A hire firm lends sensor development kits to university labs and product teams, a week or two at a time. It needs a small two-wheeled robot on which hirers can try motion, sound, pressure, magnetic and ultrasonic sensing on a real moving machine, indoors on flat floors and benches. Kits come back knocked, leaned on and run into furniture. They are charged, checked and sent out again the same day, so charging must need no tools and worn parts must come off with a screwdriver.

The robot must drive straight, turn on the spot, notice obstacles ahead and notice a bench edge before it drives over it. Its electronics need protection, yet debug and host connections must stay within reach during use. Hirers also bolt on small items with M2.5 screws. An industrial inertial module must be carried: 23 x 23 x 8.5 mm, with four M2 holes on an 18.4 mm square.

The maker is a small instrument firm with printers, a machine shop and an electronics bench. It buys in moulding, casting, sheet work, turning, circuit boards and finishing as needed.

| Need | Target or limit |
|---|---|
| Volume | 300 a year |
| Size, to fit the hire case | 150 wide x 185 long x 130 mm high |
| Mass | 500 g at most |
| Speed | 0.3 m/s at least |
| Running time | 1 hour per charge |
| Battery | 11.1 V; XT30 and four-pole XH leads, for the firm's three-cell balance chargers |
| Floor edges | crosses 3 mm |
| Hand pressed on the middle of the top | 100 N, no damage |
| Wheels held fast at full drive | no damage |
| Storage in vans | up to 50 °C |
| Cost of chassis, drive and cover, without electronics and battery | 70 dollars |

The designer's answer:

**Standing up, and staying off edges**

The load that matters is not the robot's own 4.3 N of weight but the 100 N hand. It has to reach the floor through everything between the roof and the wheels, so I keep that path short and count it piece by piece.

With two wheels I could let the robot balance, but then it falls over whenever a hirer's code stops. Four driven wheels would scrub in every turn and disturb the heading that people want to measure. I choose two driven wheels and a passive ball castor at the nose end, 42 mm ahead of the axle. The track is 100 mm.

A 60 mm wheel at 120 rpm gives π x 0.06 x 2 = 0.38 m/s. Starting at 1 m/s² takes about 0.6 N with rolling drag, or 0.009 N m per wheel. A bought 90:1 TT gearmotor stalls at 0.15 N m, and I rate it at a quarter of that, 0.0375 N m. A gearbox of our own would use up the 70 dollars before there was a chassis.

I estimate the centre of mass 17 mm ahead of the axle and 49 mm up. A start harder than 9.8 x 17/49 = 3.4 m/s² lifts the nose, so the firmware must ramp the motors. If it does tip, the rear skirt touches the floor at about 25 degrees, short of the 42 at which it would stay back.

For 3 mm edges, the bought castor's cup has a 25 degree ramp, but it ends 2.5 mm above the floor and lifts only the first 0.5 mm. The castor carries about 1.75 N, and tyres with a grip of 0.7 under 2.6 N give 1.8 N. With the cup alone, the edge would meet the 9.5 mm ball at 62 degrees, which takes 1.75 x tan 62 = 3.3 N, more than the tyres can push. So I glue a turned nylon skid under the cup, 24.5 mm across, whose ramp runs at the same 25 degrees from 4.1 down to 0.5 mm above the floor. With friction of 0.25, or 14 degrees, the ramp needs a 1.4 N push. By its end the nose has tipped up 3 degrees, and the edge meets the ball 0.7 mm up, at 33 degrees and 46 mm ahead of the axle. There it carries 4.3 x 17/46 = 1.6 N and takes 1.6 x tan (33 + 14) = 1.7 N, while the tyres, under 2.7 N, give 1.9 N. A run-up helps: at full speed the robot has 0.031 J, and the lift takes 0.005 J. A worn skid turns out of the stem by hand, together with the castor. The wheels themselves need about 0.017 N m each to climb 3 mm, which is within their rating.

**Two plates, with the battery between the motors**

A printed chassis would creep at its screws in a hot van. A folded tray needs bends that hold both axles true. Two flat plates need neither, and one drawing serves for both: 5052 aluminium, 1.5 mm, laser-cut and anodised, 100 mm long and 86 wide. That leaves 3 mm to each tyre. The plates stand 23 mm apart on four brass spacers and two motor blocks.

Each 6061 block is sawn from flat bar and milled to that 23 mm. The gearmotor screws to its side with two M3 screws. Two 2.5 mm dowels, 15 mm apart in 2.55 mm deck holes, hold each block's direction to 0.05/15, or 0.2 degrees. Screws alone in clearance holes would let the wheels toe.

The 30 x 56 x 17 mm pack lies between the blocks on a 2 mm rubber pad, under a strap. The strap clears each block by 1.2 mm.

**Keeping the magnetometer away from the motors**

The main board could sit straight on the upper deck, but the magnetometer would then be close over two motors whose fields change with load. On 25 mm aluminium posts its underside is 28 mm above the motor cans, and the spare motor lead coils beneath it. The post pattern is shifted to the right. A post at its mirror position on the left would land on a pin header or a flat-cable socket.

A converter gives the motors 6 V and nothing more. A stall draws 6 V / 4 ohm = 1.5 A, or 1.2 A with 1 ohm of bridge and fuse in series. A resettable fuse that holds 0.5 A and trips at 1 A should end it.

**A cover that can be leaned on**

An injection tool for a cover this size might cost 20,000 dollars, or 67 dollars a kit in the first year, which is nearly the whole cost aim. A thermoformed cover would need every boss and clip added. I print it, roof on the bed, with 2 mm walls. PLA softens a little above 50 °C, so the material is PETG.

The cover touches only two brackets on the upper posts. Its rear bosses could not stand straight over the posts, because they would break into the last row of vents. The bracket steps 5 mm back and 14 mm sideways. It is 4 mm aluminium, so an M2.5 screw gets nearly nine threads.

Now I follow the 100 N down:

- **Roof:** two ribs run between the vents over a 77 mm span. With a 60 mm palm the moment is 100 x (77/4 - 60/8) = 1,175 N mm. One rib with the 6 mm of roof between two vents has a modulus of 27.2 mm³. That gives 22 MPa if both ribs share and 43 if one takes it all, against roughly 45 for PETG along its layers.
- **Bracket:** the front one takes 57 N. All of it on the overhung boss gives 57 x 14 / 29.9 = 27 MPa, against a yield near 190. The 5 mm step also bends the upper posts, whose thin studs have to be tested.
- **Upper deck:** 57 N x 22.5 mm over 30.6 mm³ is 42 MPa at the front spacers, averaged over the deck's width. Even twice that close to a spacer stays below the yield.
- **Castor:** it takes 40 N. Across the 39 mm between the front spacers, on a 20 mm strip of the lower deck, that is 390 / 6.3 = 62 MPa. Its plastic cup has to be tested.
- **Gearmotor:** each wheel takes 32 N, 8.1 mm outside the middle of the bush. The 2 mm inner spindle reacts with 15 N over 13.9 mm, about 265 MPa. The seller gives no steel grade, so this is the link I trust least.

**Eyes, plugs and cables**

Five ultrasonic modules sit in the cover: one in the nose, one in each front corner, and two in the nose's underside. Those two look down and 15 degrees forward, and meet the floor about 68 mm ahead of the castor. Braking at 2 m/s² takes 0.38²/4 = 36 mm, which leaves about 85 ms to react. Each horn is moulded in ABS, since 1,500 a year share one small tool, and sits 0.4 mm below the surface so that the cover takes the knocks. The boards turn behind printed lugs and need no screws.

Flat cables run through eyes on the walls and end in a loop long enough for the cover to lie beside the robot. Windows from 50 to 77 mm above the floor open onto the board's edges. The pack's XT30 and balance plugs clip behind the front skirt and pull out by hand from below. The slide switch in the left wall breaks the red battery lead.

**Building and servicing it**

The castor, blocks with motors, spacers and pad go on the lower deck, then the upper deck with its posts. The pack slides in from the rear and is strapped. Wheels, board, upper posts and brackets follow. The cover is fitted out on the bench, its flat cables are latched with it lying alongside, and the harness is plugged in as it is lifted over. Two roof screws close it. A pack change reverses only the cover, the strap and the pack's two plugs; with the cover off, a wheel is held by one screw and its gearmotor by two more.

**Against the brief**

- **Size:** met. 131.5 mm over the switch knob (limit 150), 166 long (185), 115.1 over the rear screw head (130).
- **Mass:** to be weighed. I estimate about 440 g, but solid 2 mm walls make the cover some 145 g, which could take the robot to the 500 g limit before the missing sensors and leads are added. Its walls must then be thinned.
- **Speed:** met, 0.38 m/s against 0.3; rolling drag costs a percent or two.
- **Steering:** turning on the spot is met, as each wheel reverses by itself. Driving straight is to be tested; without encoders, firmware must match the motors by gyro.
- **Sensing:** not yet shown for sound, pressure and magnetism. Their sensors still need places on the board, and the motors' field at the magnetometer must be measured.
- **Running time:** to be tested. 7.2 Wh against about 6 W leaves little reserve.
- **Battery and charging:** voltage and plugs met. Charging needs no tools, but the pack's leads, about 50 and 60 mm long, reach only 10 to 20 mm past the skirt, so joining them to a charger is to be tested, and longer leads ordered if need be. A 0.65 A charge takes under two hours, within the day.
- **3 mm edges:** to be tested, from a standstill and with a run-up. With the skid the ball takes a 1.7 N push. That is close to the tyres' 1.9 N, and so low a ramp may rub on uneven floors, so both have to be tried.
- **Obstacles and bench edges:** to be tested straight ahead. Edges are missed in reverse, and where a wheel comes to one from the side, as no sensor looks there. Before release four more sensors must look down, one ahead of each wheel and one behind it, far enough out to leave the 36 mm of braking and time to react. Still to be worked out are a sensor that can read a floor only some 25 mm below it, its seat inside the skirt and its cable.
- **Connections in reach:** missed for the host header and the CAN socket, to be tested for the rest. The windows open onto the board's edges, but the USB sockets are not yet placed, the rear edge is 30 mm inside and the side edges 35, and wires for the host header and the CAN socket, which both stand upright, must go on with the cover off. Before release extension leads must be added that stay plugged into the header, the CAN socket and the USB sockets and end at the rear window, with enough slack for the cover to lift off. The USB sockets' places, the leads' lengths and a hold for their ends still have to be worked out. The model does not yet have these leads or the four extra sensors.
- **Inertial module and added items:** met, with its four M2 holes in the board and spare 2.8 mm holes in the decks, though only the rear four in each deck, clear of the gearmotors and the pack, take a nut; the cover comes off to fit them. A long screw could pierce the pack, so the openings above and below it must be shielded.
- **100 N press:** to be tested, for the roof ribs, the upper posts' studs, the castor and the gearmotor spindle.
- **Held wheels:** to be tested; the fuse limits the time, but a winding 60 °C warmer draws only its 1 A trip current, so it may need a lower rating.
- **50 °C storage:** met for the cover's material, as PETG softens near 80 °C. Creep under the roof screws is to be tested; the pack's limit is to be confirmed.
- **Cost:** not costed; quotes must be gathered before release. The printed cover, bought gearmotors, shared deck drawing and moulded horns serve it.

Protection from knocks is not yet shown, as some weak spots stay open. The switch knob stands 7.5 mm proud of the wall and needs a guard rim. The upper posts' aluminium studs are only 1.9 mm thick at their reliefs and need a side-knock test. Driven hard against a wall, the robot can climb and stay nose-up, so besides its sonars it needs firmware that cuts the motors when the nose rises.

design.py (build123d, millimetres) builds the pieces and their assembly, and ends with product, the parts list, where each made piece names the folder of its shop programs. Its other words: bodies: what moves as one, the first standing still; joins: how the copies of a body hold; joints: a tree, each at 0 in the pose drawn; holds_by: the pair that keeps a setting, or hand, or load; stops: copies that meet at the end of a range; couples: gears, screws, belts and cables; rolls: how it runs on the floor; cables: drawn only; order: each copy with the way it comes from, and how far; show: about six seconds of the product at work; slack: loose by nature, but captive; along: threaded on before the wire is fixed; in_place: wound, tied or threaded where it sits; yearly: how many are made in a year; spec: the ratings, loads, sizes and flows of such a product; drives: what moves each axis. Part 1 of 2:

FILE: design.py
"""Two-wheeled robot development kit: two decks, two gearmotors, a sensor board on posts and a printed shell. The nose points to -y."""

import math
from functools import cache

from build123d import *


UP = (Align.CENTER, Align.CENTER, Align.MIN)
DOWN = (Align.CENTER, Align.CENTER, Align.MAX)
OVER = (180, 0, 0)
SIDES = {"left": 1, "right": -1}

# Wheels: the standard 60 x 8 wheel for TT gearmotors, sold with its tyre
TYRE_D, WHEEL_W, TRACK = 60, 8, 100
AXLE_Y, AXLE_Z = 16, TYRE_D / 2
RIM_D, RIM_BORE = 52, 48.4
BEAD_W, BEAD_H = 2, 0.4  # keeps the tyre on the rim
TYRE_EDGE_R, TYRE_SEAM = 0.8, 0.4
TREADS, TREAD_W, TREAD_DEPTH = 144, 0.7, 0.4
SPOKES, SPOKE_T, SPOKE_ROOT_W, SPOKE_TIP_W, SPOKE_SLIT, SPOKE_BLEND = 5, 3, 7, 4.6, 1.6, 1.2
HUB_PLATE_R, HUB_D, HUB_TOP, HUB_HOLE, HUB_HOLE_R, HUB_BLEND = 9.5, 8.6, 7.5, 2, 6.5, 0.8
HUB_REACH, HUB_PLAY, DRAFT, SEAT_DRAFT = 2.7, 0.1, 1, 0.6  # the hub's inner end and the mould's draft

# Decks
DECK_D, DECK_W, DECK_T, DECK_GAP = 100, 86, 1.5, 23
LOWER_DECK_Z = AXLE_Z - DECK_GAP / 2 - DECK_T
UPPER_DECK_Z = AXLE_Z + DECK_GAP / 2
DECK_TOP = UPPER_DECK_Z + DECK_T
WAIST_W, WAIST_L, DECK_CORNER_R = 83, 28, 1
SLOT_W, RIM_SLOT_FROM, LONG_SLOT_FROM, SHORT_SLOT_Y, SHORT_SLOT_L = 2.8, 8, 28, 30, 8
SIDE_SLOT_AT, SIDE_SLOT_L = (32, 18), 14
CENTRE_HOLE, GRID_HOLE = 12, 2.8
GRID_HOLES = [(32.5, 33.5), (32.5, -8), (32.5, -28), (26, 20), (14.5, 3)]
TAIL_HOLES = [(0, 40.5), (0, 47)]
SQUARE_HOLE_AT, SQUARE_HOLE = (28, 4), 4

# Spacers and posts, which are standard hexagon standoffs, and their threads
PITCH = {2: 0.4, 2.5: 0.45, 3: 0.5}
CLEARANCE = {2: 2.2, 2.5: 2.8, 3: 3.2}
SPACERS = [(side * x, y) for x, y in ((24.5, 32), (19.5, -16)) for side in (1, -1)]
SPACER_AF, SPACER_M, SPACER_THREAD = 3.5, 2, 6
POST_XS, POST_Y = (-22.5, 8.5), 38.5
POSTS = [(x, side * POST_Y) for x in POST_XS for side in (-1, 1)]
POST_AF, POST_M, POST_THREAD, LOWER_POST_L, UPPER_POST_L = 5, 2.5, 8, 25, 20
STUD_L, STUD_RELIEF_D, STUD_RELIEF_L, END_CHAMFER = 6, 1.9, 1.4, 0.3  # the upper post's stud
DRILL_PAST, DRILL_ANGLE, CORNER_RUN_IN = 2, 118, 0.05
RIM_SLOT_R, RIM_SLOT_TO = math.hypot(POST_XS[0], POST_Y), math.degrees(math.atan2(-POST_XS[0], POST_Y))

# TT gearmotor, 90:1; its own z is the output axis, and the motor lies toward its -x
GEARBOX_X = 23.5
CASE_FRONT, CASE_BACK, CASE_W, CASE_T, CASE_SEAM, CASE_WALL, CASE_R = 11.3, -26.3, 22.5, 18.8, 11.4, 1.4, 5
CRADLE_L, CAP_END, CAP_TAPER, CAP_WALL = 10, -58, 4, 1
LUG_L, LUG_W, LUG_T, LUG_HOLE = 5, 5, 3, 2
MOUNT_X, MOUNT_PITCH, MOUNT_M, MOUNT_BOSS = -20.5, 17.5, 3, 5
PEG_X, PEG_D, PEG_H = -11, 4, 2  # the standard TT locating peg
SHAFT_D, SHAFT_FLATS, SHAFT_OUT = 5.4, 3.7, 9  # the standard TT wheel seat
BUSH_D, PIN_D, PIN_SEAT, RUNNING = 7, 2, 1, 0.06  # plain bearings
MOTOR_D, MOTOR_FLATS, MOTOR_L, MOTOR_BOSS, TAB_PITCH = 20.1, 15.1, 25, 6.1, 13  # the standard 130 can
MODULE, PRESSURE_ANGLE, BACKLASH, SHIFT = 0.5, 20, 0.1, 0.3
MOTOR_TEETH, PINION_TEETH, WHEEL_TEETH = 9, 10, 30
PIN_X = -MODULE * (PINION_TEETH + WHEEL_TEETH) / 2
SPUR_RATIO, CROWN_RATIO = WHEEL_TEETH / PINION_TEETH, WHEEL_TEETH / MOTOR_TEETH
GEAR_FLOOR, GEAR_FACE, GEAR_GAP = CASE_WALL + 0.1, 2.2, 0.2
CROWN_BASE, CROWN_TOP, THIRD_BASE, OUTPUT_BASE, GEAR_CEILING = 4.2, 7.5, 12.7, 14.8, CASE_T - CASE_WALL - 0.1

# Motor block: screwed to both decks, and squared to the lower one by two dowels
BLOCK_T, BLOCK_W, BLOCK_Y, BLOCK_SCREW_Y = 6.5, 20, -1.5, 0
BLOCK_X, PEG_HOLE = GEARBOX_X - BLOCK_T / 2, PEG_D + 0.1
DOWEL_D, DOWEL_L, DOWEL_PITCH, DOWEL_DEPTH, DOWEL_SEAT, DOWEL_HOLE = 2.5, 6, 15, 6, 2.48, 2.55  # pressed in the block, a slip fit in the deck
BLOCK_SCREWS = [(side * BLOCK_X, BLOCK_SCREW_Y) for side in (1, -1)]
DOWELS = [(side * BLOCK_X, BLOCK_Y + end * DOWEL_PITCH / 2) for side in (1, -1) for end in (-1, 1)]

CASTOR_Y, BALL_D, CUP_D, CUP_LIP_D, CUP_CLEAR, CUP_RAMP, CUP_STUD = -26, 9.5, 15, 16.5, 2.5, 25, 4
SKID_D, SKID_HOLE, SKID_CLEAR = 24.5, 9, 0.5  # the ring that carries the cup's ramp on down
STEM_M, STEM_AF, STEM_L, STEM_STUD, STEM_DEPTH = 3, 5.5, 6, 6, 4.5
CUP_TOP = LOWER_DECK_Z - STEM_L

# Battery and wiring
PACK_W, PACK_L, PACK_H, PACK_R, PACK_Y = 30, 56, 17, 4, 6
PAD_W, PAD_L, PAD_T, PAD_Y = 29, 40, 2, 1  # plain rubber under the pack
PACK_Z = LOWER_DECK_Z + DECK_T + PAD_T
STRAP_Y, STRAP_W, STRAP_T, STRAP_LAP, STRAP_SLOT_X, STRAP_SLOT_L = 13, 12, 0.8, 24, 16, 15  # the strap closes under the lower deck
WRAP_W, WRAP_L = 22, 12  # the tape round the pack's tail
XT_W, XT_H, XT_PITCH, XT_PIN, XT_DEPTH, XT_WALL, XT_GRIP, XT_BODY = 10.2, 5.2, 5, 2, 6, 0.7, 6.5, 10  # XT30 plugs
XH_PITCH, XH_PIN, XH_W, XH_H, XH_BACK, XH_FRONT, XH_WALL, XH_PLUG_L = 2.5, 0.7, 9.9, 6, 0.8, 7.6, 0.8, 7.5  # XH plugs
BALANCE_POLES, BALANCE_W, BALANCE_H = 4, XH_W + XH_PITCH - 2 * XH_WALL, XH_H - 2 * XH_WALL  # the standard XH balance plug of a 3S pack
COIL_AT, COIL_R, COIL_TAPE_TURN, LEAD_TAPE_AT, LEAD_TAPE_SPAN = (1, 7), 13, -25, (-19, -13), 8
TAPE_W, TAPE_T, TAPE_H, TAPE_RAMP, TAPE_FOOT, TAPE_R = 19, 0.2, 7.5, 4, 6, 1.5
POWER_WIRE, MOTOR_WIRE, BALANCE_WIRE, PROBE_WIRE, FLEX_T = 1.6, 1.2, 1, 0.7, 0.3

# Main board; its own x runs toward the nose, its y toward the robot's left
BOARD_L, BOARD_W, BOARD_T, BOARD_HOLE = 85, 54, 1.6, 2.7
BOARD_Z = DECK_TOP + LOWER_POST_L
BOARD_TOP = BOARD_Z + BOARD_T
BOARD_HOLES = [(-y, x) for x, y in POSTS]
IMU_AT, IMU_SIZE, IMU_H, IMU_SEAT, IMU_PITCH, IMU_M = (-25.5, -6.5), 23, 8.5, 6, 18.4, 2
IMU_LID_Z, IMU_SEAM = 6.5, 0.3
IMU_SOCKET_AT, IMU_SOCKET = (-18.5, IMU_AT[1]), (7, 12.5, 3.2)
IMU_HOLES = [(IMU_AT[0] + i * IMU_PITCH / 2, IMU_AT[1] + j * IMU_PITCH / 2) for i in (-1, 1) for j in (-1, 1)]
INLET_AT, INLET_REACH, INLET_PEG_PITCH, INLET_PEG_Y = (28, -15.5), 13, 11, 10
CONVERTER_AT, CONVERTER_L, CONVERTER_W, CONVERTER_LIFT = (31, -5.5), 16.5, 10.4, 2.5  # a standard three-pin module
MODULE_T, CHOKE_X, CHOKE_SIZE, CHOKE_H = 1, -5.5, 7, 4
MOTOR_SOCKETS = [(38, -1), (38, -12)]
CAN_AT, CAN_POLES, CAN_BACK, CAN_FRONT, CAN_H, CAN_KEY = (14.1, -23), 4, 2.35, 3.4, 7, 1.5  # a standard upright XH socket
HOST_AT, HOST_PINS, HOST_PITCH, HOST_PIN, HOST_STRIP_H, HOST_H, HOST_FOOT = (-13.2, -22.3), 20, 2, 0.5, 2.5, 7.5, 3
HEADER_PITCH, HEADER_PINS, HEADER_PIN, HEADER_SETBACK, HEADER_PIN_L = 2.54, 8, 0.64, 4, 6
HEADERS = [(8.1, 22.2), (29.6, 22.2)]
SELECT_AT, SELECT_ROWS, JUMPER = (9.4, 5.1), 3, (2.4, 5, 6)  # two jumpers put the serial link on USB or on the host header
RADIO_W, RADIO_SOCKET_L, CONTACT_GRIP, RADIO_CAN_AT, RADIO_CAN = 14, 8.5, 0.04, (-4, -12), (15, 5, 2)
RADIO_AT = ((HEADERS[0][0] + HEADERS[1][0]) / 2, HEADERS[0][1] + HEADER_SETBACK + HEADER_PITCH)
PORT_L, PORT_W, PORT_H, PORT_PITCH, TOP_PORTS, FIRST_PORT = 6, 4, 1, 6.5, 6, (-38.4, 24.3)  # sockets for 0.5 mm flat cable
PORTS = [(FIRST_PORT[0] + PORT_PITCH * k, FIRST_PORT[1]) for k in range(TOP_PORTS)]
PROBE_AT, PROBE_PITCH, PROBE_COIL_AT, PROBE_COIL_R = (-5.5, 17.5), 2, (0, -12), 16
PROBE_Z, PROBE_TIP = 79, (PROBE_COIL_AT[0] - PROBE_COIL_R, 10, 81.5)
POST_TOP = BOARD_TOP + UPPER_POST_L

# Shell
SHELL_W, SHELL_FRONT, SHELL_REAR, SKIRT_Z, ROOF_Z, WALL = 124, -62, 73, 23, 113, 2
BROW_R, TAIL_R, SHOULDER_R = 35, 22, 17
NOSE_W, NOSE_FRONT, NOSE_TOP, NOSE_R, NOSE_SLOPE, NOSE_BLEND = 45, -93, 110, 10, 15, 4
SILL_Z, LINTEL_Z, END_WINDOW_W, SIDE_WINDOW_L, SIDE_WINDOW_Y = 50, 77, 64, 55, 9
WINDOW_Z = (SILL_Z + LINTEL_Z) / 2
CHIN_Z = LINTEL_Z + 1
VENT_D, VENT_PITCH, VENT_COLUMNS, VENT_ROWS, VENT_Y = 4, 10, 9, 6, 11
SPOT_FACE_D, SPOT_FACE_DEPTH = 5.6, 1.2
ROOF_HOLE_XS, ROOF_HOLE_Y = (-8.5, 22.5), 5
ROOF_HOLES = [(x, ROOF_HOLE_Y + end * POST_Y) for x in ROOF_HOLE_XS for end in (-1, 1)]
BRACKET_T, BRACKET_R = 4, 4.5  # a bracket on each pair of posts carries the shell and takes its screws
BRACKET_TOP = POST_TOP + BRACKET_T
BOSS_D, PILOT_D, PILOT_L, PILOT_STEM, LEAD_IN = 7, 3.5, 3, 5, 0.4  # bosses that stand on the brackets, and a pilot into each
RIB_XS, RIB_T, RIB_H = (-VENT_PITCH / 2, 2.5 * VENT_PITCH), 2, 6  # ribs under the roof, between the vents
PRINTED_PLAY = 0.5  # of a screw in a printed hole
GUIDE_Z, GUIDE_X, SIDE_GUIDE_Z, SIDE_GUIDE_YS = 82, 30, 91, (-24, -6)  # eyes for the flat cables
GUIDE_L, GUIDE_SLOT, GUIDE_LIFT, GUIDE_WALL = 4, (6, 3), 0.8, 1.6
CLIP_X, CLIP_Z, CLIP_W, CLIP_L, CLIP_T, CLIP_BARB, CLIP_PLAY = 39, 33, 6, 9, 1.2, 0.5, 0.1  # clips for the pack's plugs, behind the front skirt
ROOF_SCREWS = [(*ROOF_HOLES[0], ROOF_Z - SPOT_FACE_DEPTH), (*ROOF_HOLES[-1], ROOF_Z)]

# Sonar modules and their sockets
HORN_D, HORN_L, HORN_MOUTH, HORN_SINK = 7, 5, 2, 0.4  # sunk, so that the shell takes every bump
HORN_POCKET_D, HORN_POCKET_L, HORN_THROAT, HORN_THROAT_L = 5.1, 1.45, 1, 0.6  # glue seals the pocket's floor to the chip's lid
SONAR_SIZE, SONAR_T, SONAR_PORT_Y = 10, 0.8, 2.2  # the board behind the horn
SOCKET_D, SOCKET_DEPTH = 7.4, HORN_L + HORN_SINK
RELIEF_D, RELIEF_FROM = 9, 1.4  # the bore widens behind the wall's face, clear of the horn's gate mark
COLLAR_D, LOCK_D, LOCK_TURN, LOCK_PLAY, LOCK_T, CABLE_WAY = 18, 14.7, 45, 0.2, 1.4, 5.5  # an eighth of a turn puts the board's corners behind four lugs
COLLAR_DEPTH = SOCKET_DEPTH + SONAR_T + LOCK_PLAY + LOCK_T
NOSE_SONAR_Z, CORNER_SONAR_Z, SIDE_SOCKET_Y, CHIN_SONAR_AT = 93, 76, 49, (10, -72)

# Power switch; its own z points out of the left wall, its x up
SWITCH_Y, SWITCH_Z, SWITCH_L, SWITCH_W, SWITCH_DEPTH = -31, 71, 27, 11, 13.5
SWITCH_SCREW_PITCH, SWITCH_M, KNOB, KNOB_H, SWITCH_TRAVEL = 18, 2, 5, 9.5, 4
FACE_L, FACE_W, FACE_T, FACE_SEAT = 26, 10, 1.6, 0.6
KNOB_R, KNOB_GROOVES, KNOB_GROOVE, SWITCH_LEAD_DEPTH = 1.5, 3, 0.5, 10.5
NEST_DEPTH, NEST_WALL = 6, 1.6  # the pocket that seats it in the shell

# Screws: head diameter and height of ISO 7045, flats and height of ISO 4032
PAN_HEADS = {2: (4, 1.6), 2.5: (5, 2.1), 3: (5.6, 2.4)}
NUTS = {2: (4, 1.6), 3: (5.5, 2.4)}
LOCK_COLLAR = (5.2, 4.4, 1.6)  # of ISO 10511 M3: foot, top and height


def tan(degrees):
    return math.tan(math.radians(degrees))


def polar(radius, angle):
    """The point at an angle in radians."""
    return radius * math.cos(angle), radius * math.sin(angle)


def chin_z(y):
    """Height of the nose's sloping underside."""
    return CHIN_Z + (SHELL_FRONT - y) * tan(NOSE_SLOPE)


# Where things sit
BOARD = Location((0, 0, BOARD_Z), (0, 0, -90))
GEARBOXES = [Plane((side * GEARBOX_X, AXLE_Y, AXLE_Z), (0, 1, 0), (side, 0, 0)).location for side in SIDES.values()]
MOTOR = Plane((CASE_BACK, 0, CASE_T / 2), (0, 0, -1), (1, 0, 0)).location
ON_PIN = Location((PIN_X, 0, 0))
WHEEL_BASE = TRACK / 2 - WHEEL_W / 2 - GEARBOX_X
HUB_FLOOR = CASE_T + SHAFT_OUT - WHEEL_BASE
SWITCH = Plane((SHELL_W / 2 - WALL, SWITCH_Y, SWITCH_Z), (0, 0, 1), (1, 0, 0)).location
CLIPS = [Plane((side * CLIP_X, SHELL_FRONT + WALL, CLIP_Z), (1, 0, 0), (0, 1, 0)) for side in (1, -1)]
COUPLING = Plane(CLIPS[0].origin + (-XT_BODY / 2, CLIP_L - XT_H / 2, 0), (0, 0, 1), (-1, 0, 0)).location
BALANCE = Plane(CLIPS[1].origin + (-XH_PLUG_L / 2, CLIP_L - BALANCE_H / 2, 0), (0, 0, 1), (1, 0, 0)).location
GUIDES = [*[Plane((side * GUIDE_X, SHELL_FRONT + WALL, GUIDE_Z), (-1, 0, 0), (0, 1, 0)) for side in (-1, 1)],
          *[Plane((SHELL_W / 2 - WALL, y, SIDE_GUIDE_Z), (0, -1, 0), (-1, 0, 0)) for y in SIDE_GUIDE_YS]]
INLET_MOUTH = Plane((0, -INLET_REACH, XT_H / 2), (1, 0, 0), (0, -1, 0)).location
CORNER_IN = SHOULDER_R * (1 - math.sqrt(0.5))
AHEAD_SONARS = [Plane((0, NOSE_FRONT, NOSE_SONAR_Z), (1, 0, 0), (0, -1, 0)),
                *[Plane((side * (SHELL_W / 2 - CORNER_IN), SHELL_FRONT + CORNER_IN, CORNER_SONAR_Z), (1, side, 0), (side, -1, 0)) for side in (1, -1)]]
CHIN_SONARS = [Plane((side * CHIN_SONAR_AT[0], CHIN_SONAR_AT[1], chin_z(CHIN_SONAR_AT[1])), (-1, 0, 0), (0, -tan(NOSE_SLOPE), -1))
               for side in (1, -1)]
SONARS = AHEAD_SONARS + CHIN_SONARS
SIDE_SOCKETS = [Plane((side * SHELL_W / 2, SIDE_SOCKET_Y, WINDOW_Z), (0, side, 0), (side, 0, 0)) for side in (1, -1)]


def on_board(at, height=0, turn=0):
    return BOARD * Location((*at, BOARD_T + height), turn)


# ---------------------------------------------------------------- shell

def cabin(inset):
    """The rounded box, less an inset at the walls and the roof; its open bottom runs down by as much."""
    with BuildPart() as box:
        with BuildSketch(Plane.YZ) as side:
            with Locations((SHELL_FRONT + inset, SKIRT_Z - inset)):
                Rectangle(SHELL_REAR - SHELL_FRONT - 2 * inset, ROOF_Z - SKIRT_Z, align=Align.MIN)
            fillet(side.vertices().group_by(Axis.Y)[-1].sort_by(Axis.X)[0], BROW_R - inset)
            fillet(side.vertices().group_by(Axis.Y)[-1].sort_by(Axis.X)[-1], TAIL_R - inset)
        extrude(amount=SHELL_W / 2 - inset, both=True)
        fillet(box.faces().filter_by(Plane.YZ).edges().filter_by(lambda e: e.center().Z > SKIRT_Z + 1), SHOULDER_R - inset)
    return box.part


def nose(inset):
    """The nose, run on into the cabin."""
    front, root = NOSE_FRONT + inset, SHELL_FRONT + BROW_R - WALL
    with BuildPart() as block:
        with BuildSketch(Plane.YZ):
            Polygon((front, chin_z(front) + inset), (root, chin_z(root) + inset), (root, NOSE_TOP - inset), (front, NOSE_TOP - inset), align=None)
        extrude(amount=NOSE_W / 2 - inset, both=True)
        fillet(block.edges().filter_by(lambda e: e.center().Y < root - 1 and e.center().Z > chin_z(front) + WALL + 1), NOSE_R - inset)
    return block.part


def sonar_socket():
    """The room for a sonar module, in from the shell's face at z = 0: the horn's bore, the board's way in, and its turn behind the lugs."""
    square, bore, relief = SONAR_SIZE + PRINTED_PLAY, SOCKET_D / 2, RELIEF_D / 2
    with BuildPart() as room:
        with BuildSketch(Plane.XZ):
            Polygon((0, 0), (0, -SOCKET_DEPTH), (relief, -SOCKET_DEPTH), (relief, bore - relief - RELIEF_FROM), (bore, -RELIEF_FROM), (bore, -LEAD_IN), (bore + LEAD_IN, 0), align=None)
        revolve()
        with BuildSketch(Plane.XY.offset(-SOCKET_DEPTH)):
            Rectangle(square, square)
            with PolarLocations(0, 4):
                Polygon((0, 0), (LOCK_D, 0), polar(LOCK_D, math.radians(LOCK_TURN)), align=None)
            Circle(LOCK_D / 2, mode=Mode.INTERSECT)
        extrude(amount=-SONAR_T - LOCK_PLAY)
        with BuildSketch(Plane.XY.offset(-SOCKET_DEPTH)):
            Rectangle(square, square, rotation=LOCK_TURN)
            Circle(LOCK_D / 2, mode=Mode.INTERSECT)
            Rectangle(CABLE_WAY, COLLAR_D / 2 + LEAD_IN, align=(Align.CENTER, Align.MIN))
        extrude(amount=SOCKET_DEPTH - COLLAR_DEPTH - WALL)
    return room.part


def cable_guide():
    """An eye on a wall at z = 0; the flat cables run along x, and its upper side slopes to print."""
    high, deep = GUIDE_SLOT[0] / 2 + GUIDE_WALL, GUIDE_LIFT + GUIDE_SLOT[1] + GUIDE_WALL
    with BuildPart() as guide:
        with BuildSketch(Plane.YZ):
            Polygon((-high, 0), (high + deep, 0), (high, deep), (-high, deep), align=None)
            with Locations((0, GUIDE_LIFT)):
                Rectangle(*GUIDE_SLOT, align=(Align.CENTER, Align.MIN), mode=Mode.SUBTRACT)
        extrude(amount=GUIDE_L / 2, both=True)
    return guide.part


def plug_clip(width, height):
    """Two barbed fingers and a rest between them, on a wall at z = 0; the fingers bend along the printed layers."""
    jaw, catch = width / 2 + CLIP_PLAY, CLIP_L + CLIP_PLAY
    with BuildPart() as clip:
        with BuildSketch(Plane.YZ):
            Polygon((jaw, 0), (jaw + CLIP_T, 0), (jaw + CLIP_T, catch + 4 * CLIP_BARB), (jaw + CLIP_PLAY, catch + 4 * CLIP_BARB),
                    (jaw - CLIP_BARB, catch + 1.5 * CLIP_BARB), (jaw - CLIP_BARB, catch + CLIP_BARB / 2), (jaw, catch - CLIP_BARB / 2), align=None)
            mirror(about=Plane.YZ)
            Rectangle(width / 2, CLIP_L - height, align=(Align.CENTER, Align.MIN))
        extrude(amount=CLIP_W / 2, both=True)
    return clip.part


def switch_nest():
    """A rim round the switch's body, in the switch's frame."""
    room = SWITCH_L + PRINTED_PLAY, SWITCH_W + PRINTED_PLAY
    with BuildPart() as nest:
        Box(*(size + 2 * NEST_WALL for size in room), NEST_DEPTH, align=DOWN)
        Box(*room, NEST_DEPTH, align=DOWN, mode=Mode.SUBTRACT)
        chamfer(nest.faces().sort_by(Axis.Z)[0].inner_wires()[0].edges(), LEAD_IN)
    return nest.part


def bracket_seat():
    """Two bosses that stand on a bracket at z = 0, and the pilot that enters it."""
    with BuildPart() as seat:
        with BuildSketch():
            with Locations(*[(x, 0) for x in ROOF_HOLE_XS]):
                Circle(BOSS_D / 2)
            with Locations((ROOF_HOLE_XS[0] / 2, 0)):
                SlotCenterToCenter(-ROOF_HOLE_XS[0], PILOT_STEM)
        extrude(amount=ROOF_Z - BRACKET_TOP)
        Cylinder(PILOT_D / 2, PILOT_L, align=DOWN)
        chamfer(seat.edges().group_by(Axis.Z)[0], 2 * LEAD_IN)
    return seat.part


@cache
def make_shell():
    sockets = SONARS + SIDE_SOCKETS
    with BuildPart() as shell:
        add(cabin(0))
        add(nose(0))
        root = shell.edges(Select.NEW).filter_by(lambda e: e.center().Z > CHIN_Z + 1)
        fillet(root, NOSE_BLEND)
        # the hollow, less the bosses that stand on the brackets, the ribs between them, the sonars' collars and the cables' guides
        with BuildPart(mode=Mode.SUBTRACT):
            add(cabin(WALL))
            add(nose(WALL))
            with Locations(*[(0, ROOF_HOLE_Y + y, BRACKET_TOP) for y in (-POST_Y, POST_Y)]):
                add(bracket_seat(), mode=Mode.SUBTRACT)
            with Locations(*[(x, ROOF_HOLE_Y, ROOF_Z) for x in RIB_XS]):
                Box(RIB_T, 2 * POST_Y, WALL + RIB_H, align=DOWN, mode=Mode.SUBTRACT)
            with Locations(*sockets):
                Cylinder(COLLAR_D / 2, COLLAR_DEPTH, align=DOWN, mode=Mode.SUBTRACT)
            with Locations(*GUIDES):
                add(cable_guide(), mode=Mode.SUBTRACT)
        # the switch's pocket, and clips for the power coupling and the balance plug
        with Locations(SWITCH):
            add(switch_nest())
        for place, plug in zip(CLIPS, ((XT_W, XT_H), (BALANCE_W, BALANCE_H))):
            with Locations(place):
                add(plug_clip(*plug))
        # windows
        with BuildSketch(Plane.XZ):
            with Locations((0, WINDOW_Z)):
                Rectangle(END_WINDOW_W, LINTEL_Z - SILL_Z)
        extrude(amount=-NOSE_FRONT, both=True, mode=Mode.SUBTRACT)
        with BuildSketch(Plane.YZ):
            with Locations((SIDE_WINDOW_Y, WINDOW_Z)):
                Rectangle(SIDE_WINDOW_L, LINTEL_Z - SILL_Z)
        extrude(amount=SHELL_W, both=True, mode=Mode.SUBTRACT)
        # screw holes, the front ones spot-faced in the brow
        with Locations(*[(x, y, ROOF_Z) for x, y in ROOF_HOLES]):
            Hole((POST_M + PRINTED_PLAY) / 2, ROOF_Z - BRACKET_TOP)
        with Locations(*[(x, y, ROOF_Z) for x, y in ROOF_HOLES if y < 0]):
            Hole(SPOT_FACE_D / 2, SPOT_FACE_DEPTH)
        # roof vents
        with BuildSketch(Plane.XY.offset(ROOF_Z)):
            with Locations((0, VENT_Y)), GridLocations(VENT_PITCH, VENT_PITCH, VENT_COLUMNS, VENT_ROWS):
                Circle(VENT_D / 2)
        extrude(amount=-2 * WALL, mode=Mode.SUBTRACT)
        # sonar sockets
        with Locations(*sockets):
            add(sonar_socket(), mode=Mode.SUBTRACT)
        # slot and screw holes of the switch
        with BuildSketch(Plane(SWITCH)):
            Rectangle(KNOB + SWITCH_TRAVEL + 3 * PRINTED_PLAY, KNOB + 2 * PRINTED_PLAY)
            with GridLocations(SWITCH_SCREW_PITCH, 0, 2, 1):
                Circle((SWITCH_M + PRINTED_PLAY) / 2)
        extrude(amount=WALL, mode=Mode.SUBTRACT)
    return shell.part


def make_shell_bracket():
    """Lies across two posts, which stand on y = 0; the same plate serves front and rear."""
    posts, screws = [(x, 0) for x in POST_XS], [(x, ROOF_HOLE_Y) for x in ROOF_HOLE_XS]
    with BuildPart() as bracket:
        with BuildSketch():
            Polygon(*posts, *screws[::-1], align=None)
            offset(amount=BRACKET_R)
            for places, size in ((posts, CLEARANCE[POST_M]), (screws, POST_M), ([(0, ROOF_HOLE_Y)], PILOT_D + PRINTED_PLAY)):
                with Locations(*places):
                    Circle(size / 2, mode=Mode.SUBTRACT)
        extrude(amount=BRACKET_T)
    return bracket.part


# ---------------------------------------------------------------- chassis

@cache
def make_deck():
    """One plate serves as the lower and the upper deck."""
    with BuildPart() as deck:
        with BuildSketch():
            Circle(DECK_D / 2)
            Rectangle(DECK_W, DECK_D + 2, mode=Mode.INTERSECT)
            with GridLocations(WAIST_W + 10, 0, 2, 1):
                RectangleRounded(10, WAIST_L, DECK_CORNER_R, mode=Mode.SUBTRACT)
            # slots along the rim, whose ends locate the right posts
            for start in (90 - RIM_SLOT_TO, 90 + RIM_SLOT_FROM, 270 - RIM_SLOT_TO, 270 + RIM_SLOT_FROM):
                with BuildLine(mode=Mode.PRIVATE) as path:
                    CenterArc((0, 0), RIM_SLOT_R, start, RIM_SLOT_TO - RIM_SLOT_FROM)
                SlotArc(path.edge(), SLOT_W, mode=Mode.SUBTRACT)
            # straight slots, whose ends locate the left posts
            with GridLocations(2 * POST_XS[1], LONG_SLOT_FROM + POST_Y, 2, 2):
                SlotCenterToCenter(POST_Y - LONG_SLOT_FROM, SLOT_W, rotation=90, mode=Mode.SUBTRACT)
            with Locations((0, SHORT_SLOT_Y)):
                SlotOverall(SHORT_SLOT_L, SLOT_W, rotation=90, mode=Mode.SUBTRACT)
            with Locations(*[(side * SIDE_SLOT_AT[0], SIDE_SLOT_AT[1]) for side in (1, -1)]):
                SlotOverall(SIDE_SLOT_L, SLOT_W, rotation=90, mode=Mode.SUBTRACT)
            with Locations(*[(side * STRAP_SLOT_X, STRAP_Y) for side in (1, -1)]):
                SlotOverall(STRAP_SLOT_L, SLOT_W, rotation=90, mode=Mode.SUBTRACT)
            with Locations(*[(side * SQUARE_HOLE_AT[0], SQUARE_HOLE_AT[1]) for side in (1, -1)]):
                RectangleRounded(SQUARE_HOLE, SQUARE_HOLE, DECK_CORNER_R, mode=Mode.SUBTRACT)
            # holes
            spare = [(side * x, y) for x, y in GRID_HOLES for side in (1, -1)] + TAIL_HOLES
            for places, size in (([(0, 0)], CENTRE_HOLE), (spare, GRID_HOLE), (SPACERS, CLEARANCE[SPACER_M]),
                                 (BLOCK_SCREWS, CLEARANCE[POST_M]), (DOWELS, DOWEL_HOLE), ([(0, CASTOR_Y)], CLEARANCE[STEM_M])):
                with Locations(*places):
                    Circle(size / 2, mode=Mode.SUBTRACT)
        extrude(amount=DECK_T)
    return deck.part


def hexagon_bar(flats, length):
    """A length of hexagon bar with its corners turned off at both ends."""
    corner = flats / math.sqrt(3) + 0.1
    with BuildPart() as bar:
        Cylinder(corner, length, align=UP)
        chamfer(bar.edges().filter_by(GeomType.CIRCLE), corner - flats / 2 + CORNER_RUN_IN)
        with BuildSketch():
            RegularPolygon(flats / 2, 6, major_radius=False)
        extrude(amount=length, mode=Mode.INTERSECT)
    return bar.part


def tapped_hole(size, thread):
    """A blind tapped hole, down from z = 0, with the drill's point."""
    core, depth = (size - PITCH[size]) / 2, thread + DRILL_PAST
    with BuildPart() as hole:
        with BuildSketch(Plane.XZ):
            Polygon((0, 0), (0, -depth - core / tan(DRILL_ANGLE / 2)), (core, -depth), (core, -thread), (size / 2, -thread), (size / 2, 0), align=None)
        revolve()
    return hole.part


def tapped_spacer(flats, length, size, thread):
    with BuildPart() as spacer:
        add(hexagon_bar(flats, length))
        with Locations(Location((0, 0, length)), Location((0, 0, 0), OVER)):
            add(tapped_hole(size, thread), mode=Mode.SUBTRACT)
    return spacer.part


def make_deck_spacer():
    return tapped_spacer(SPACER_AF, DECK_GAP, SPACER_M, SPACER_THREAD)


def make_lower_post():
    return tapped_spacer(POST_AF, LOWER_POST_L, POST_M, POST_THREAD)


def stud(size, length, relief_d, relief_l):
    """A threaded stud with its relief, down from z = 0."""
    with BuildPart() as pin:
        Cylinder(relief_d / 2, relief_l, align=DOWN)
        with Locations((0, 0, -relief_l)):
            Cylinder(size / 2, length - relief_l, align=DOWN)
        chamfer(pin.edges().group_by(Axis.Z)[0], END_CHAMFER)
    return pin.part


def make_upper_post():
    with BuildPart() as post:
        add(hexagon_bar(POST_AF, UPPER_POST_L))
        add(stud(POST_M, STUD_L, STUD_RELIEF_D, STUD_RELIEF_L))
        with Locations((0, 0, UPPER_POST_L)):
            add(tapped_hole(POST_M, POST_THREAD), mode=Mode.SUBTRACT)
    return post.part


def dowel_seat():
    """A reamed blind hole, down from z = 0, with its countersink and the drill's point."""
    seat = DOWEL_SEAT / 2
    with BuildPart() as hole:
        with BuildSketch(Plane.XZ):
            Polygon((0, 0), (0, -DOWEL_DEPTH - seat / tan(DRILL_ANGLE / 2)), (seat, -DOWEL_DEPTH), (seat, -END_CHAMFER), (seat + END_CHAMFER, 0), align=None)
        revolve()
    return hole.part


def make_motor_block():
    """The same block serves left and right."""
    middle, screw_y = DECK_GAP / 2, BLOCK_SCREW_Y - BLOCK_Y
    with BuildPart() as block:
        Box(BLOCK_T, BLOCK_W, DECK_GAP, align=UP)
        # the gearbox's screws and its locating peg
        with BuildSketch(Plane.YZ):
            with Locations(*[(AXLE_Y + MOUNT_X - BLOCK_Y, middle + z) for z in row(2, MOUNT_PITCH)]):
                Circle(MOUNT_M / 2)
            with Locations((AXLE_Y + PEG_X - BLOCK_Y, middle)):
                Circle(PEG_HOLE / 2)
        extrude(amount=BLOCK_T, both=True, mode=Mode.SUBTRACT)
        # a screw from each deck
        with Locations(Location((0, screw_y, 0), OVER), Location((0, screw_y, DECK_GAP))):
            add(tapped_hole(POST_M, POST_THREAD), mode=Mode.SUBTRACT)
        # the dowels' seats
        with Locations(*[Location((0, y, 0), OVER) for y in row(2, DOWEL_PITCH)]):
            add(dowel_seat(), mode=Mode.SUBTRACT)
    return block.part


def make_block_dowel():
    with BuildPart() as dowel:
        Cylinder(DOWEL_D / 2, DOWEL_L, align=UP)
        chamfer(dowel.edges().filter_by(GeomType.CIRCLE), DOWEL_D / 10)
    return dowel.part


def make_castor_stem():
    with BuildPart() as stem:
        add(hexagon_bar(STEM_AF, STEM_L), rotation=(0, 0, 30))
        add(stud(STEM_M, STEM_STUD, STEM_M - 0.65, 0.75))
        with Locations((0, 0, STEM_L)):
            Hole(STEM_M / 2, STEM_DEPTH)
    return stem.part


def make_castor_cup():
    """About the ball's centre."""
    low, top = CUP_CLEAR - BALL_D / 2, CUP_TOP - BALL_D / 2
    lip = low + (CUP_LIP_D - BALL_D) / 2 * tan(CUP_RAMP)
    with BuildPart() as cup:
        with BuildSketch(Plane.XZ):
            Polygon((0, low), (BALL_D / 2, low), (CUP_LIP_D / 2, lip), (CUP_LIP_D / 2, lip + 0.8), (CUP_D / 2, lip + 1.2),
                    (CUP_D / 2, top - 0.6), (CUP_D / 2 - 0.6, top), (0, top), align=None)
        revolve()
        with Locations((0, 0, top)):
            Cylinder(STEM_M / 2, CUP_STUD, align=UP)
        Sphere(BALL_D / 2 + RUNNING, mode=Mode.SUBTRACT)
    return cup.part


def make_castor_skid():
    """A ring glued under the cup, round the ball; the floor is z = 0."""
    hole, rim, seat, bore = SKID_HOLE / 2, SKID_D / 2, BALL_D / 2, CUP_LIP_D / 2 + RUNNING
    lip = CUP_CLEAR + (bore - seat) * tan(CUP_RAMP)
    with BuildPart() as skid:
        with BuildSketch(Plane.XZ):
            Polygon((hole, SKID_CLEAR), (rim, SKID_CLEAR + (rim - hole) * tan(CUP_RAMP)), (rim, lip + 0.8), (bore, lip + 0.8),
                    (bore, lip), (seat, CUP_CLEAR), (hole, CUP_CLEAR), align=None)
        revolve()
    return skid.part


def make_castor_ball():
    with BuildPart() as ball:
        Sphere(BALL_D / 2)
    return ball.part


# ---------------------------------------------------------------- wheels

def flatted(diameter, flats):
    """A circle with two flats, which face along x."""
    with BuildSketch() as section:
        Circle(diameter / 2)
        Rectangle(flats, diameter + 1, mode=Mode.INTERSECT)
    return section.sketch


@cache
def make_wheel():
    """The rim's inner side lies on z = 0; the mould parts at its middle."""
    middle, seat, lean = WHEEL_W / 2, RIM_D / 2, WHEEL_W / 2 * tan(DRAFT)
    bore = RIM_BORE / 2
    with BuildPart() as wheel:
        with BuildSketch(Plane.XZ):
            Polygon((bore + lean, 0), (seat - lean, 0), (seat, middle), (seat - lean, WHEEL_W), (bore + lean, WHEEL_W), (bore, middle), align=None)
            with Locations((seat, middle)):
                Rectangle(2 * BEAD_H, BEAD_W)
        revolve()
        # hub plate and five split spokes
        with BuildSketch(Plane.XY.offset(middle)) as web:
            Circle(bore + 1)
            Circle(bore + 0.2, mode=Mode.SUBTRACT)
            Circle(HUB_PLATE_R)
            with PolarLocations(0, SPOKES):
                root, tip = HUB_PLATE_R - 2, bore + 0.5
                Polygon((root, -SPOKE_ROOT_W / 2), (tip, -SPOKE_TIP_W / 2), (tip, SPOKE_TIP_W / 2), (root, SPOKE_ROOT_W / 2), align=None)
            fillet([corner for window in web.face().inner_wires() for corner in window.vertices()], SPOKE_BLEND)
            with PolarLocations((HUB_PLATE_R + bore) / 2, SPOKES):
                SlotOverall(bore - HUB_PLATE_R - 1.5, SPOKE_SLIT, mode=Mode.SUBTRACT)
            with PolarLocations(HUB_HOLE_R, 2, start_angle=90):
                Circle(HUB_HOLE / 2, mode=Mode.SUBTRACT)
        extrude(amount=SPOKE_T)
        # hub, with the standard TT seat
        with Locations((0, 0, -HUB_REACH)):
            Cone(HUB_D / 2 - (middle + HUB_REACH) * tan(DRAFT), HUB_D / 2, middle + HUB_REACH, align=UP)
        fillet(wheel.edges(Select.LAST).filter_by(GeomType.CIRCLE).group_by(Axis.Z)[-1], HUB_BLEND)
        with Locations((0, 0, middle + SPOKE_T)):
            Cone(HUB_D / 2, HUB_D / 2 - 0.5, HUB_TOP - middle - SPOKE_T, align=UP)
        mouth = HUB_PLAY + 2 * (HUB_FLOOR + HUB_REACH) * tan(SEAT_DRAFT)
        with BuildSketch(Plane.XY.offset(-HUB_REACH)):
            add(flatted(SHAFT_D + mouth, SHAFT_FLATS + mouth))
        extrude(amount=HUB_FLOOR + HUB_REACH, taper=SEAT_DRAFT, mode=Mode.SUBTRACT)
        chamfer(wheel.faces().sort_by(Axis.Z)[0].inner_wires()[0].edges(), END_CHAMFER)
        with Locations((0, 0, HUB_TOP)):
            Hole(CLEARANCE[POST_M] / 2, SPOKE_T)
    return wheel.part


@cache
def make_tyre():
    bore = RIM_D / 2
    with BuildPart() as tyre:
        with BuildSketch(Plane.XZ) as section:
            with Locations((bore, 0)):
                Rectangle(TYRE_D / 2 - bore, WHEEL_W, align=Align.MIN)
            fillet(section.vertices().group_by(Axis.X)[-1], TYRE_EDGE_R)
            chamfer(section.vertices().group_by(Axis.X)[0], TYRE_SEAM)
            with Locations((bore, WHEEL_W / 2)):
                Rectangle(2 * BEAD_H, BEAD_W, mode=Mode.SUBTRACT)
        revolve()
        with BuildSketch():
            with PolarLocations(TYRE_D / 2, TREADS):
                Polygon((-TREAD_DEPTH, 0), (TREAD_DEPTH, -TREAD_W), (TREAD_DEPTH, TREAD_W), align=None)
        extrude(amount=WHEEL_W, mode=Mode.SUBTRACT)
    return tyre.part


# ---------------------------------------------------------------- gearmotor, bought as one unit

def gear_outline(teeth, shift, phase=0):
    """Involute teeth; one points along +x, or a gap if phase is 0.5."""
    pressure, pitch = math.radians(PRESSURE_ANGLE), MODULE * teeth / 2
    base, root, tip = pitch * math.cos(pressure), pitch - MODULE * (1.25 - shift), pitch + MODULE * (0.95 + shift)
    involute = lambda angle: math.tan(angle) - angle
    half = lambda r: (math.pi / 2 + 2 * shift * math.tan(pressure) - BACKLASH / MODULE) / teeth + involute(pressure) - involute(math.acos(min(base / r, 1)))
    step, radii = 2 * math.pi / teeth, (root, pitch, tip)
    with BuildSketch() as outline:
        with BuildLine():
            for k in range(teeth):
                at = (k + phase) * step
                rising, falling = ([polar(r, at + side * half(r)) for r in radii] for side in (-1, 1))
                ThreePointArc(*rising)
                Line(rising[-1], falling[-1])
                ThreePointArc(*falling[::-1])
                Line(falling[0], polar(root, at + step - half(root)))
        make_face()
    return outline.sketch


def toothed(teeth, low, high, phase=0):
    """A gear's toothed part between two heights; pinions are shifted out and wheels in."""
    with BuildPart() as gear:
        with BuildSketch(Plane.XY.offset(low)):
            add(gear_outline(teeth, -SHIFT if teeth == WHEEL_TEETH else SHIFT, phase))
        extrude(amount=high - low)
    return gear.part


@cache
def gear_case():
    middle = CASE_T / 2
    mounts = [(MOUNT_X, end * MOUNT_PITCH / 2) for end in (-1, 1)]
    with BuildPart() as case:
        with BuildSketch() as plan:
            with Locations(((CASE_FRONT + CASE_BACK) / 2, 0)):
                Rectangle(CASE_FRONT - CASE_BACK, CASE_W)
            fillet(plan.vertices().group_by(Axis.X)[-1], CASE_R)
        extrude(amount=CASE_T)
        with BuildSketch(Plane.XY.offset(CASE_WALL)):
            add(offset(plan.sketch, -CASE_WALL, mode=Mode.PRIVATE))
            with Locations(*mounts):
                Circle(MOUNT_BOSS / 2, mode=Mode.SUBTRACT)
        extrude(amount=CASE_T - 2 * CASE_WALL, mode=Mode.SUBTRACT)
        # cradle of the motor
        with BuildSketch(Plane(MOTOR)):
            add(flatted(CASE_W - 0.1, CASE_T - 1))
            add(flatted(MOTOR_D, MOTOR_FLATS), mode=Mode.SUBTRACT)
        extrude(amount=-CRADLE_L)
        with Locations(MOTOR):
            Cylinder(MOTOR_BOSS / 2, CASE_WALL, align=UP, mode=Mode.SUBTRACT)
        # peg, lug, screw holes, and the seats of the pin, the spindle and the bush
        with Locations((PEG_X, 0, 0)):
            Cylinder(PEG_D / 2, PEG_H, align=DOWN)
        with Locations((CASE_FRONT + LUG_L / 2, 0, middle)):
            Box(LUG_L, LUG_W, LUG_T)
            Hole(LUG_HOLE / 2)
        with Locations(*mounts):
            Hole(CLEARANCE[MOUNT_M] / 2)
        with Locations((PIN_X, 0, middle)):
            Cylinder(PIN_D / 2, CASE_T - 2 * (CASE_WALL - PIN_SEAT), mode=Mode.SUBTRACT)
        with Locations((0, 0, CASE_WALL)):
            Hole((PIN_D + RUNNING) / 2, PIN_SEAT)
        with Locations((0, 0, CASE_T)):
            Hole(BUSH_D / 2, CASE_WALL + 1)
    return case.part


def case_half(keep):
    with BuildPart() as half:
        add(gear_case())
        split(bisect_by=Plane.XY.offset(CASE_SEAM), keep=keep)
    return half.part


def make_gear_case():
    return case_half(Keep.BOTTOM)


def make_gear_cover():
    return case_half(Keep.TOP)


def make_output_bush():
    with BuildPart() as bush:
        with BuildSketch(Plane.XY.offset(CASE_T - CASE_WALL)):
            Circle(BUSH_D / 2)
            Circle((SHAFT_D + RUNNING) / 2, mode=Mode.SUBTRACT)
        extrude(amount=CASE_WALL + 0.6)
    return bush.part


def make_gear_pin():
    with BuildPart() as pin:
        with Locations((0, 0, CASE_T / 2)):
            Cylinder(PIN_D / 2, CASE_T - 2 * (CASE_WALL - PIN_SEAT))
    return pin.part


def make_crown_gear():
    """First stage: face teeth toward the motor's pinion, and a pinion below."""
    pitch_r, pitch_z = MODULE * WHEEL_TEETH / 2, CASE_T / 2 - MODULE * MOTOR_TEETH / 2
    root_z = pitch_z - MODULE * (1.25 + SHIFT)
    half = lambda z: math.pi * MODULE / 4 - 2 * BACKLASH + (pitch_z - z) * tan(PRESSURE_ANGLE)
    with BuildPart() as crown:
        add(toothed(PINION_TEETH, GEAR_FLOOR, CROWN_BASE, 0.5))
        with Locations((0, 0, CROWN_BASE)):
            Cylinder(pitch_r + 0.8, root_z - CROWN_BASE, align=UP)
            Cylinder(PIN_D - GEAR_GAP, CROWN_TOP - CROWN_BASE, align=UP)
        with BuildPart(mode=Mode.PRIVATE) as tooth:
            with BuildSketch(Plane.YZ):
                Polygon((-half(root_z), root_z), (half(root_z), root_z), (half(CROWN_TOP), CROWN_TOP), (-half(CROWN_TOP), CROWN_TOP), align=None)
            extrude(amount=0.6, both=True)
        with PolarLocations(pitch_r, WHEEL_TEETH, start_angle=180 / WHEEL_TEETH):
            add(tooth.part)
        Hole((PIN_D + RUNNING) / 2)
    return crown.part


def make_second_gear():
    """Runs free on the output spindle; its neck passes the crown."""
    with BuildPart() as gear:
        add(toothed(WHEEL_TEETH, GEAR_FLOOR, GEAR_FLOOR + GEAR_FACE))
        add(toothed(PINION_TEETH, THIRD_BASE - 2 * GEAR_GAP, OUTPUT_BASE - 0.1))
        with Locations((0, 0, GEAR_FLOOR)):
            Cylinder(PIN_D * 0.75, THIRD_BASE - GEAR_FLOOR, align=UP)
        Hole((PIN_D + RUNNING) / 2)
    return gear.part


def make_third_gear():
    with BuildPart() as gear:
        add(toothed(WHEEL_TEETH, THIRD_BASE, OUTPUT_BASE - GEAR_GAP, 0.5))
        add(toothed(PINION_TEETH, OUTPUT_BASE - GEAR_GAP, GEAR_CEILING, 0.5))
        with Locations((0, 0, THIRD_BASE)):
            Cylinder(PIN_D - GEAR_GAP, THIRD_BASE - CROWN_TOP - 0.1, align=DOWN)
        Hole((PIN_D + RUNNING) / 2)
    return gear.part


def make_output_shaft():
    shoulder = WHEEL_BASE - HUB_REACH - GEAR_GAP
    with BuildPart() as shaft:
        add(toothed(WHEEL_TEETH, OUTPUT_BASE, GEAR_CEILING))
        with Locations((0, 0, OUTPUT_BASE)):
            Cylinder(PIN_D / 2, OUTPUT_BASE - CASE_WALL + PIN_SEAT - 0.1, align=DOWN)
            Cylinder(SHAFT_D / 2, shoulder - OUTPUT_BASE, align=UP)
        with BuildSketch(Plane.XY.offset(shoulder)):
            add(flatted(SHAFT_D, SHAFT_FLATS))
        extrude(amount=CASE_T + SHAFT_OUT - shoulder)
        chamfer(shaft.edges().group_by(Axis.Z)[-1], END_CHAMFER)
        with Locations((0, 0, CASE_T + SHAFT_OUT)):
            Hole(POST_M / 2, POST_THREAD)
    return shaft.part


def make_motor_can():
    """Size 130, with its magnets, brush cap and solder tabs; the front face is z = 0."""
    with BuildPart() as can:
        with BuildSketch():
            add(flatted(MOTOR_D, MOTOR_FLATS))
        extrude(amount=-MOTOR_L)
        Cylinder(MOTOR_BOSS / 2, CASE_WALL, align=UP)
        with Locations((0, 0, -MOTOR_L)):
            Cylinder(4, 1.5, align=DOWN)
            with GridLocations(0, TAB_PITCH, 1, 2):
                Box(2, 0.5, 2, align=DOWN)
        with Locations((0, 0, -1)):
            Cylinder(6.7, MOTOR_L - 3, align=DOWN, mode=Mode.SUBTRACT)
        Hole((PIN_D + RUNNING) / 2)
    return can.part


def make_motor_rotor():
    """Three-pole armature, commutator, shaft and pinion."""
    with BuildPart() as rotor:
        add(toothed(MOTOR_TEETH, 6, 10))
        with Locations((0, 0, 6)):
            Cylinder(PIN_D / 2, MOTOR_L + 7.5, align=DOWN)
        with Locations((0, 0, -1.1)):
            Cylinder(2, MOTOR_L - 3.2, align=DOWN)
        with BuildSketch(Plane.XY.offset(-4)):
            Circle(6.3)
            with PolarLocations(5.5, 3):
                Rectangle(5, 1.6, mode=Mode.SUBTRACT)
        extrude(amount=-12)
    return rotor.part


def make_motor_cap():
    """Covers the can and its terminals; in the motor's frame."""
    end = CAP_END - CASE_BACK
    with BuildPart() as cap:
        with Locations((0, 0, end)):
            Cone(CASE_W / 2 - 2.5, CASE_W / 2, CAP_TAPER, align=UP)
            with Locations((0, 0, CAP_TAPER)):
                Cylinder(CASE_W / 2, -CRADLE_L - end - CAP_TAPER, align=UP)
        Box(CASE_T, 2 * CASE_W, -4 * end, mode=Mode.INTERSECT)
        with BuildSketch():
            add(flatted(MOTOR_D, MOTOR_FLATS))
        extrude(amount=end + CAP_TAPER, mode=Mode.SUBTRACT)
        with Locations((0, 0, end + CAP_WALL)):
            Cylinder(MOTOR_FLATS / 2 - 0.1, CAP_TAPER, align=UP, mode=Mode.SUBTRACT)
            with GridLocations(0, TAB_PITCH, 1, 2):
                Hole(MOTOR_WIRE / 2 + 0.2, 2 * CAP_WALL)
    return cap.part


# ---------------------------------------------------------------- boards and what they carry

def row(count, pitch):
    return [(k - (count - 1) / 2) * pitch for k in range(count)]

def make_main_board():
    drills = [(BOARD_HOLES, BOARD_HOLE), (IMU_HOLES, CLEARANCE[IMU_M]),
              ([(INLET_AT[0] + x, INLET_AT[1]) for x in row(2, XT_PITCH)], 1.9),
              ([(INLET_AT[0] + x, INLET_AT[1] - INLET_PEG_Y) for x in row(2, INLET_PEG_PITCH)], 1),
              ([(x, y + v) for x, y in MOTOR_SOCKETS for v in row(3, XH_PITCH)], 0.95),
              ([(CAN_AT[0] + u, CAN_AT[1]) for u in row(CAN_POLES, XH_PITCH)], 0.95),
              ([(CONVERTER_AT[0], CONVERTER_AT[1] + v) for v in row(3, HEADER_PITCH)], 1),
              ([(x + u, y + k * HEADER_PITCH) for x, y in HEADERS for u in row(HEADER_PINS, HEADER_PITCH) for k in (0, 1)], 1),
              ([(SELECT_AT[0] + u, SELECT_AT[1] + v) for u in row(2, HEADER_PITCH) for v in row(SELECT_ROWS, HEADER_PITCH)], 1)]
    with BuildPart() as board:
        with BuildSketch():
            Rectangle(BOARD_L, BOARD_W)
            for places, size in drills:
                with Locations(*places):
                    Circle(size / 2, mode=Mode.SUBTRACT)
        extrude(amount=BOARD_T)
    return board.part


def make_inertial_module():
    with BuildPart() as module:
        with BuildSketch():
            RectangleRounded(IMU_SIZE, IMU_SIZE, 1.5)
        extrude(amount=IMU_H)
        with BuildSketch(Plane.XY.offset(IMU_LID_Z)):  # the seam under its lid
            Rectangle(IMU_SIZE, IMU_SIZE)
            Rectangle(IMU_SIZE - 2 * IMU_SEAM, IMU_SIZE - 2 * IMU_SEAM, mode=Mode.SUBTRACT)
        extrude(amount=IMU_SEAM, mode=Mode.SUBTRACT)
        with BuildSketch(Plane.XY.offset(IMU_SEAT)):
            with GridLocations(IMU_SIZE, IMU_SIZE, 2, 2):
                RectangleRounded(2 * (IMU_SIZE - IMU_PITCH), 2 * (IMU_SIZE - IMU_PITCH), 2.3)
        extrude(amount=IMU_H, mode=Mode.SUBTRACT)
        with GridLocations(IMU_PITCH, IMU_PITCH, 2, 2):
            Hole(CLEARANCE[IMU_M] / 2)
        with Locations((IMU_SOCKET_AT[0] - IMU_AT[0], 0)):
            Box(*IMU_SOCKET, align=UP, mode=Mode.SUBTRACT)
    return module.part


def make_converter():
    """A daughter board on three pins, which stand at the origin."""
    with BuildPart() as converter:
        with Locations((1.5 - CONVERTER_L / 2, 0, CONVERTER_LIFT)):
            Box(CONVERTER_L, CONVERTER_W, MODULE_T, align=UP)
        Box(HEADER_PITCH, 3 * HEADER_PITCH, CONVERTER_LIFT, align=UP)
        with GridLocations(0, HEADER_PITCH, 1, 3):
            Box(HEADER_PIN, HEADER_PIN, 3, align=DOWN)
    return converter.part


def make_converter_choke():
    with BuildPart() as choke:
        with BuildSketch():
            RectangleRounded(CHOKE_SIZE, CHOKE_SIZE, 1)
        extrude(amount=CHOKE_H)
    return choke.part


def xt_shroud(length):
    """The XT30 half with pins: its mouth is z = 0, and it runs back along -z."""
    with BuildPart() as shroud:
        with BuildSketch():
            RectangleRounded(XT_W, XT_H, 0.6)
        extrude(amount=-length)
        with BuildSketch():
            Rectangle(XT_W - 2 * XT_WALL, XT_H - 2 * XT_WALL)
            with GridLocations(XT_PITCH, 0, 2, 1):
                Circle(XT_PIN / 2, mode=Mode.SUBTRACT)
        extrude(amount=-XT_DEPTH, mode=Mode.SUBTRACT)
    return shroud.part


def make_harness_socket():
    return xt_shroud(XT_BODY)


def make_power_inlet():
    with BuildPart() as inlet:
        with Locations(INLET_MOUTH):
            add(xt_shroud(XT_BODY))
        with GridLocations(XT_PITCH, 0, 2, 1):
            Cylinder(0.8, 6)
            with Locations((0, -1.2, XT_H / 2)):
                Box(1.6, 4, 1.6)
        with Locations((0, -INLET_PEG_Y)):
            with GridLocations(INLET_PEG_PITCH + 0.4, 0, 2, 1):
                Box(1.6, 2.4, 3.5, align=UP)
            with GridLocations(INLET_PEG_PITCH, 0, 2, 1):
                Cylinder(0.4, 2.5, align=DOWN)
    return inlet.part


def make_power_plug():
    """The XT30 half with sleeves; its shoulder is z = 0."""
    with BuildPart() as plug:
        with BuildSketch():
            RectangleRounded(XT_W, XT_H, 0.6)
        extrude(amount=XT_GRIP)
        with BuildSketch():
            Rectangle(XT_W - 2 * XT_WALL, XT_H - 2 * XT_WALL)
            with GridLocations(XT_PITCH, 0, 2, 1):
                Circle(XT_PIN / 2, mode=Mode.SUBTRACT)
        extrude(amount=-XT_DEPTH)
    return plug.part


def make_motor_socket():
    """Three-pole XH socket, right-angled; the mouth faces +x."""
    with BuildPart() as socket:
        with Locations(((XH_BACK + XH_FRONT) / 2, 0, XH_H / 2)):
            Box(XH_FRONT - XH_BACK, XH_W, XH_H)
            with Locations((XH_WALL, 0, 0)):
                Box(XH_FRONT - XH_BACK, XH_W - 2 * XH_WALL, XH_H - 2 * XH_WALL, mode=Mode.SUBTRACT)
        with GridLocations(0, XH_PITCH, 1, 3):
            Cylinder(XH_PIN / 2, XH_H + XH_PIN)
            with Locations((0, 0, XH_H / 2)):
                Cylinder(XH_PIN / 2 - 0.03, XH_FRONT - 1.5, rotation=(0, 90, 0), align=UP)
    return socket.part


def make_motor_plug():
    """In its socket's frame."""
    start = XH_BACK + XH_WALL
    with BuildPart() as plug:
        with Locations((start + XH_PLUG_L / 2, 0, XH_H / 2)):
            Box(XH_PLUG_L, XH_W - 2 * XH_WALL, XH_H - 2 * XH_WALL)
        with Locations((start + XH_PLUG_L - 0.4, 0, XH_H / 2)):
            Box(0.8, XH_W, XH_H - 2 * XH_WALL)
        with Locations((0, 0, XH_H / 2)):
            with GridLocations(0, XH_PITCH, 1, 3):
                Cylinder(XH_PIN / 2 - 0.03, XH_FRONT - 1, rotation=(0, 90, 0), align=UP, mode=Mode.SUBTRACT)
    return plug.part


def make_can_socket():
    """Four-pole XH socket, upright; the slots for the plug's keys face -y."""
    length, width = XH_W + (CAN_POLES - 3) * XH_PITCH, CAN_BACK + CAN_FRONT
    with BuildPart() as socket:
        with Locations((0, (CAN_FRONT - CAN_BACK) / 2)):
            Box(length, width, CAN_H, align=UP)
            with Locations((0, 0, 2 * XH_WALL)):
                Box(length - 2 * XH_WALL, width - 2 * XH_WALL, CAN_H, align=UP, mode=Mode.SUBTRACT)
        with Locations(*[(x, -CAN_BACK, CAN_H) for x in row(2, (CAN_POLES - 1) * XH_PITCH)]):
            Box(CAN_KEY, 3 * XH_WALL, CAN_H, mode=Mode.SUBTRACT)
        with Locations(*[(x, 0, CAN_H - 1) for x in row(CAN_POLES, XH_PITCH)]):
            Cylinder(XH_PIN / 2, CAN_H + 2, align=DOWN)
    return socket.part


def make_host_header():
    """Two rows of twenty, upright, on surface-mount feet."""
    with BuildPart() as header:
        with Locations((0, 0, HOST_PIN)):
            Box(HOST_PINS * HOST_PITCH, 2 * HOST_PITCH, HOST_STRIP_H - HOST_PIN, align=UP)
        with GridLocations(HOST_PITCH, HOST_PITCH, HOST_PINS, 2):
            Box(HOST_PIN, HOST_PIN, HOST_H, align=UP)
        with GridLocations(HOST_PITCH, HOST_PITCH / 2 + HOST_FOOT, HOST_PINS, 2):
            Box(HOST_PIN, HOST_FOOT - HOST_PITCH / 2, HOST_PIN, align=UP)
    return header.part
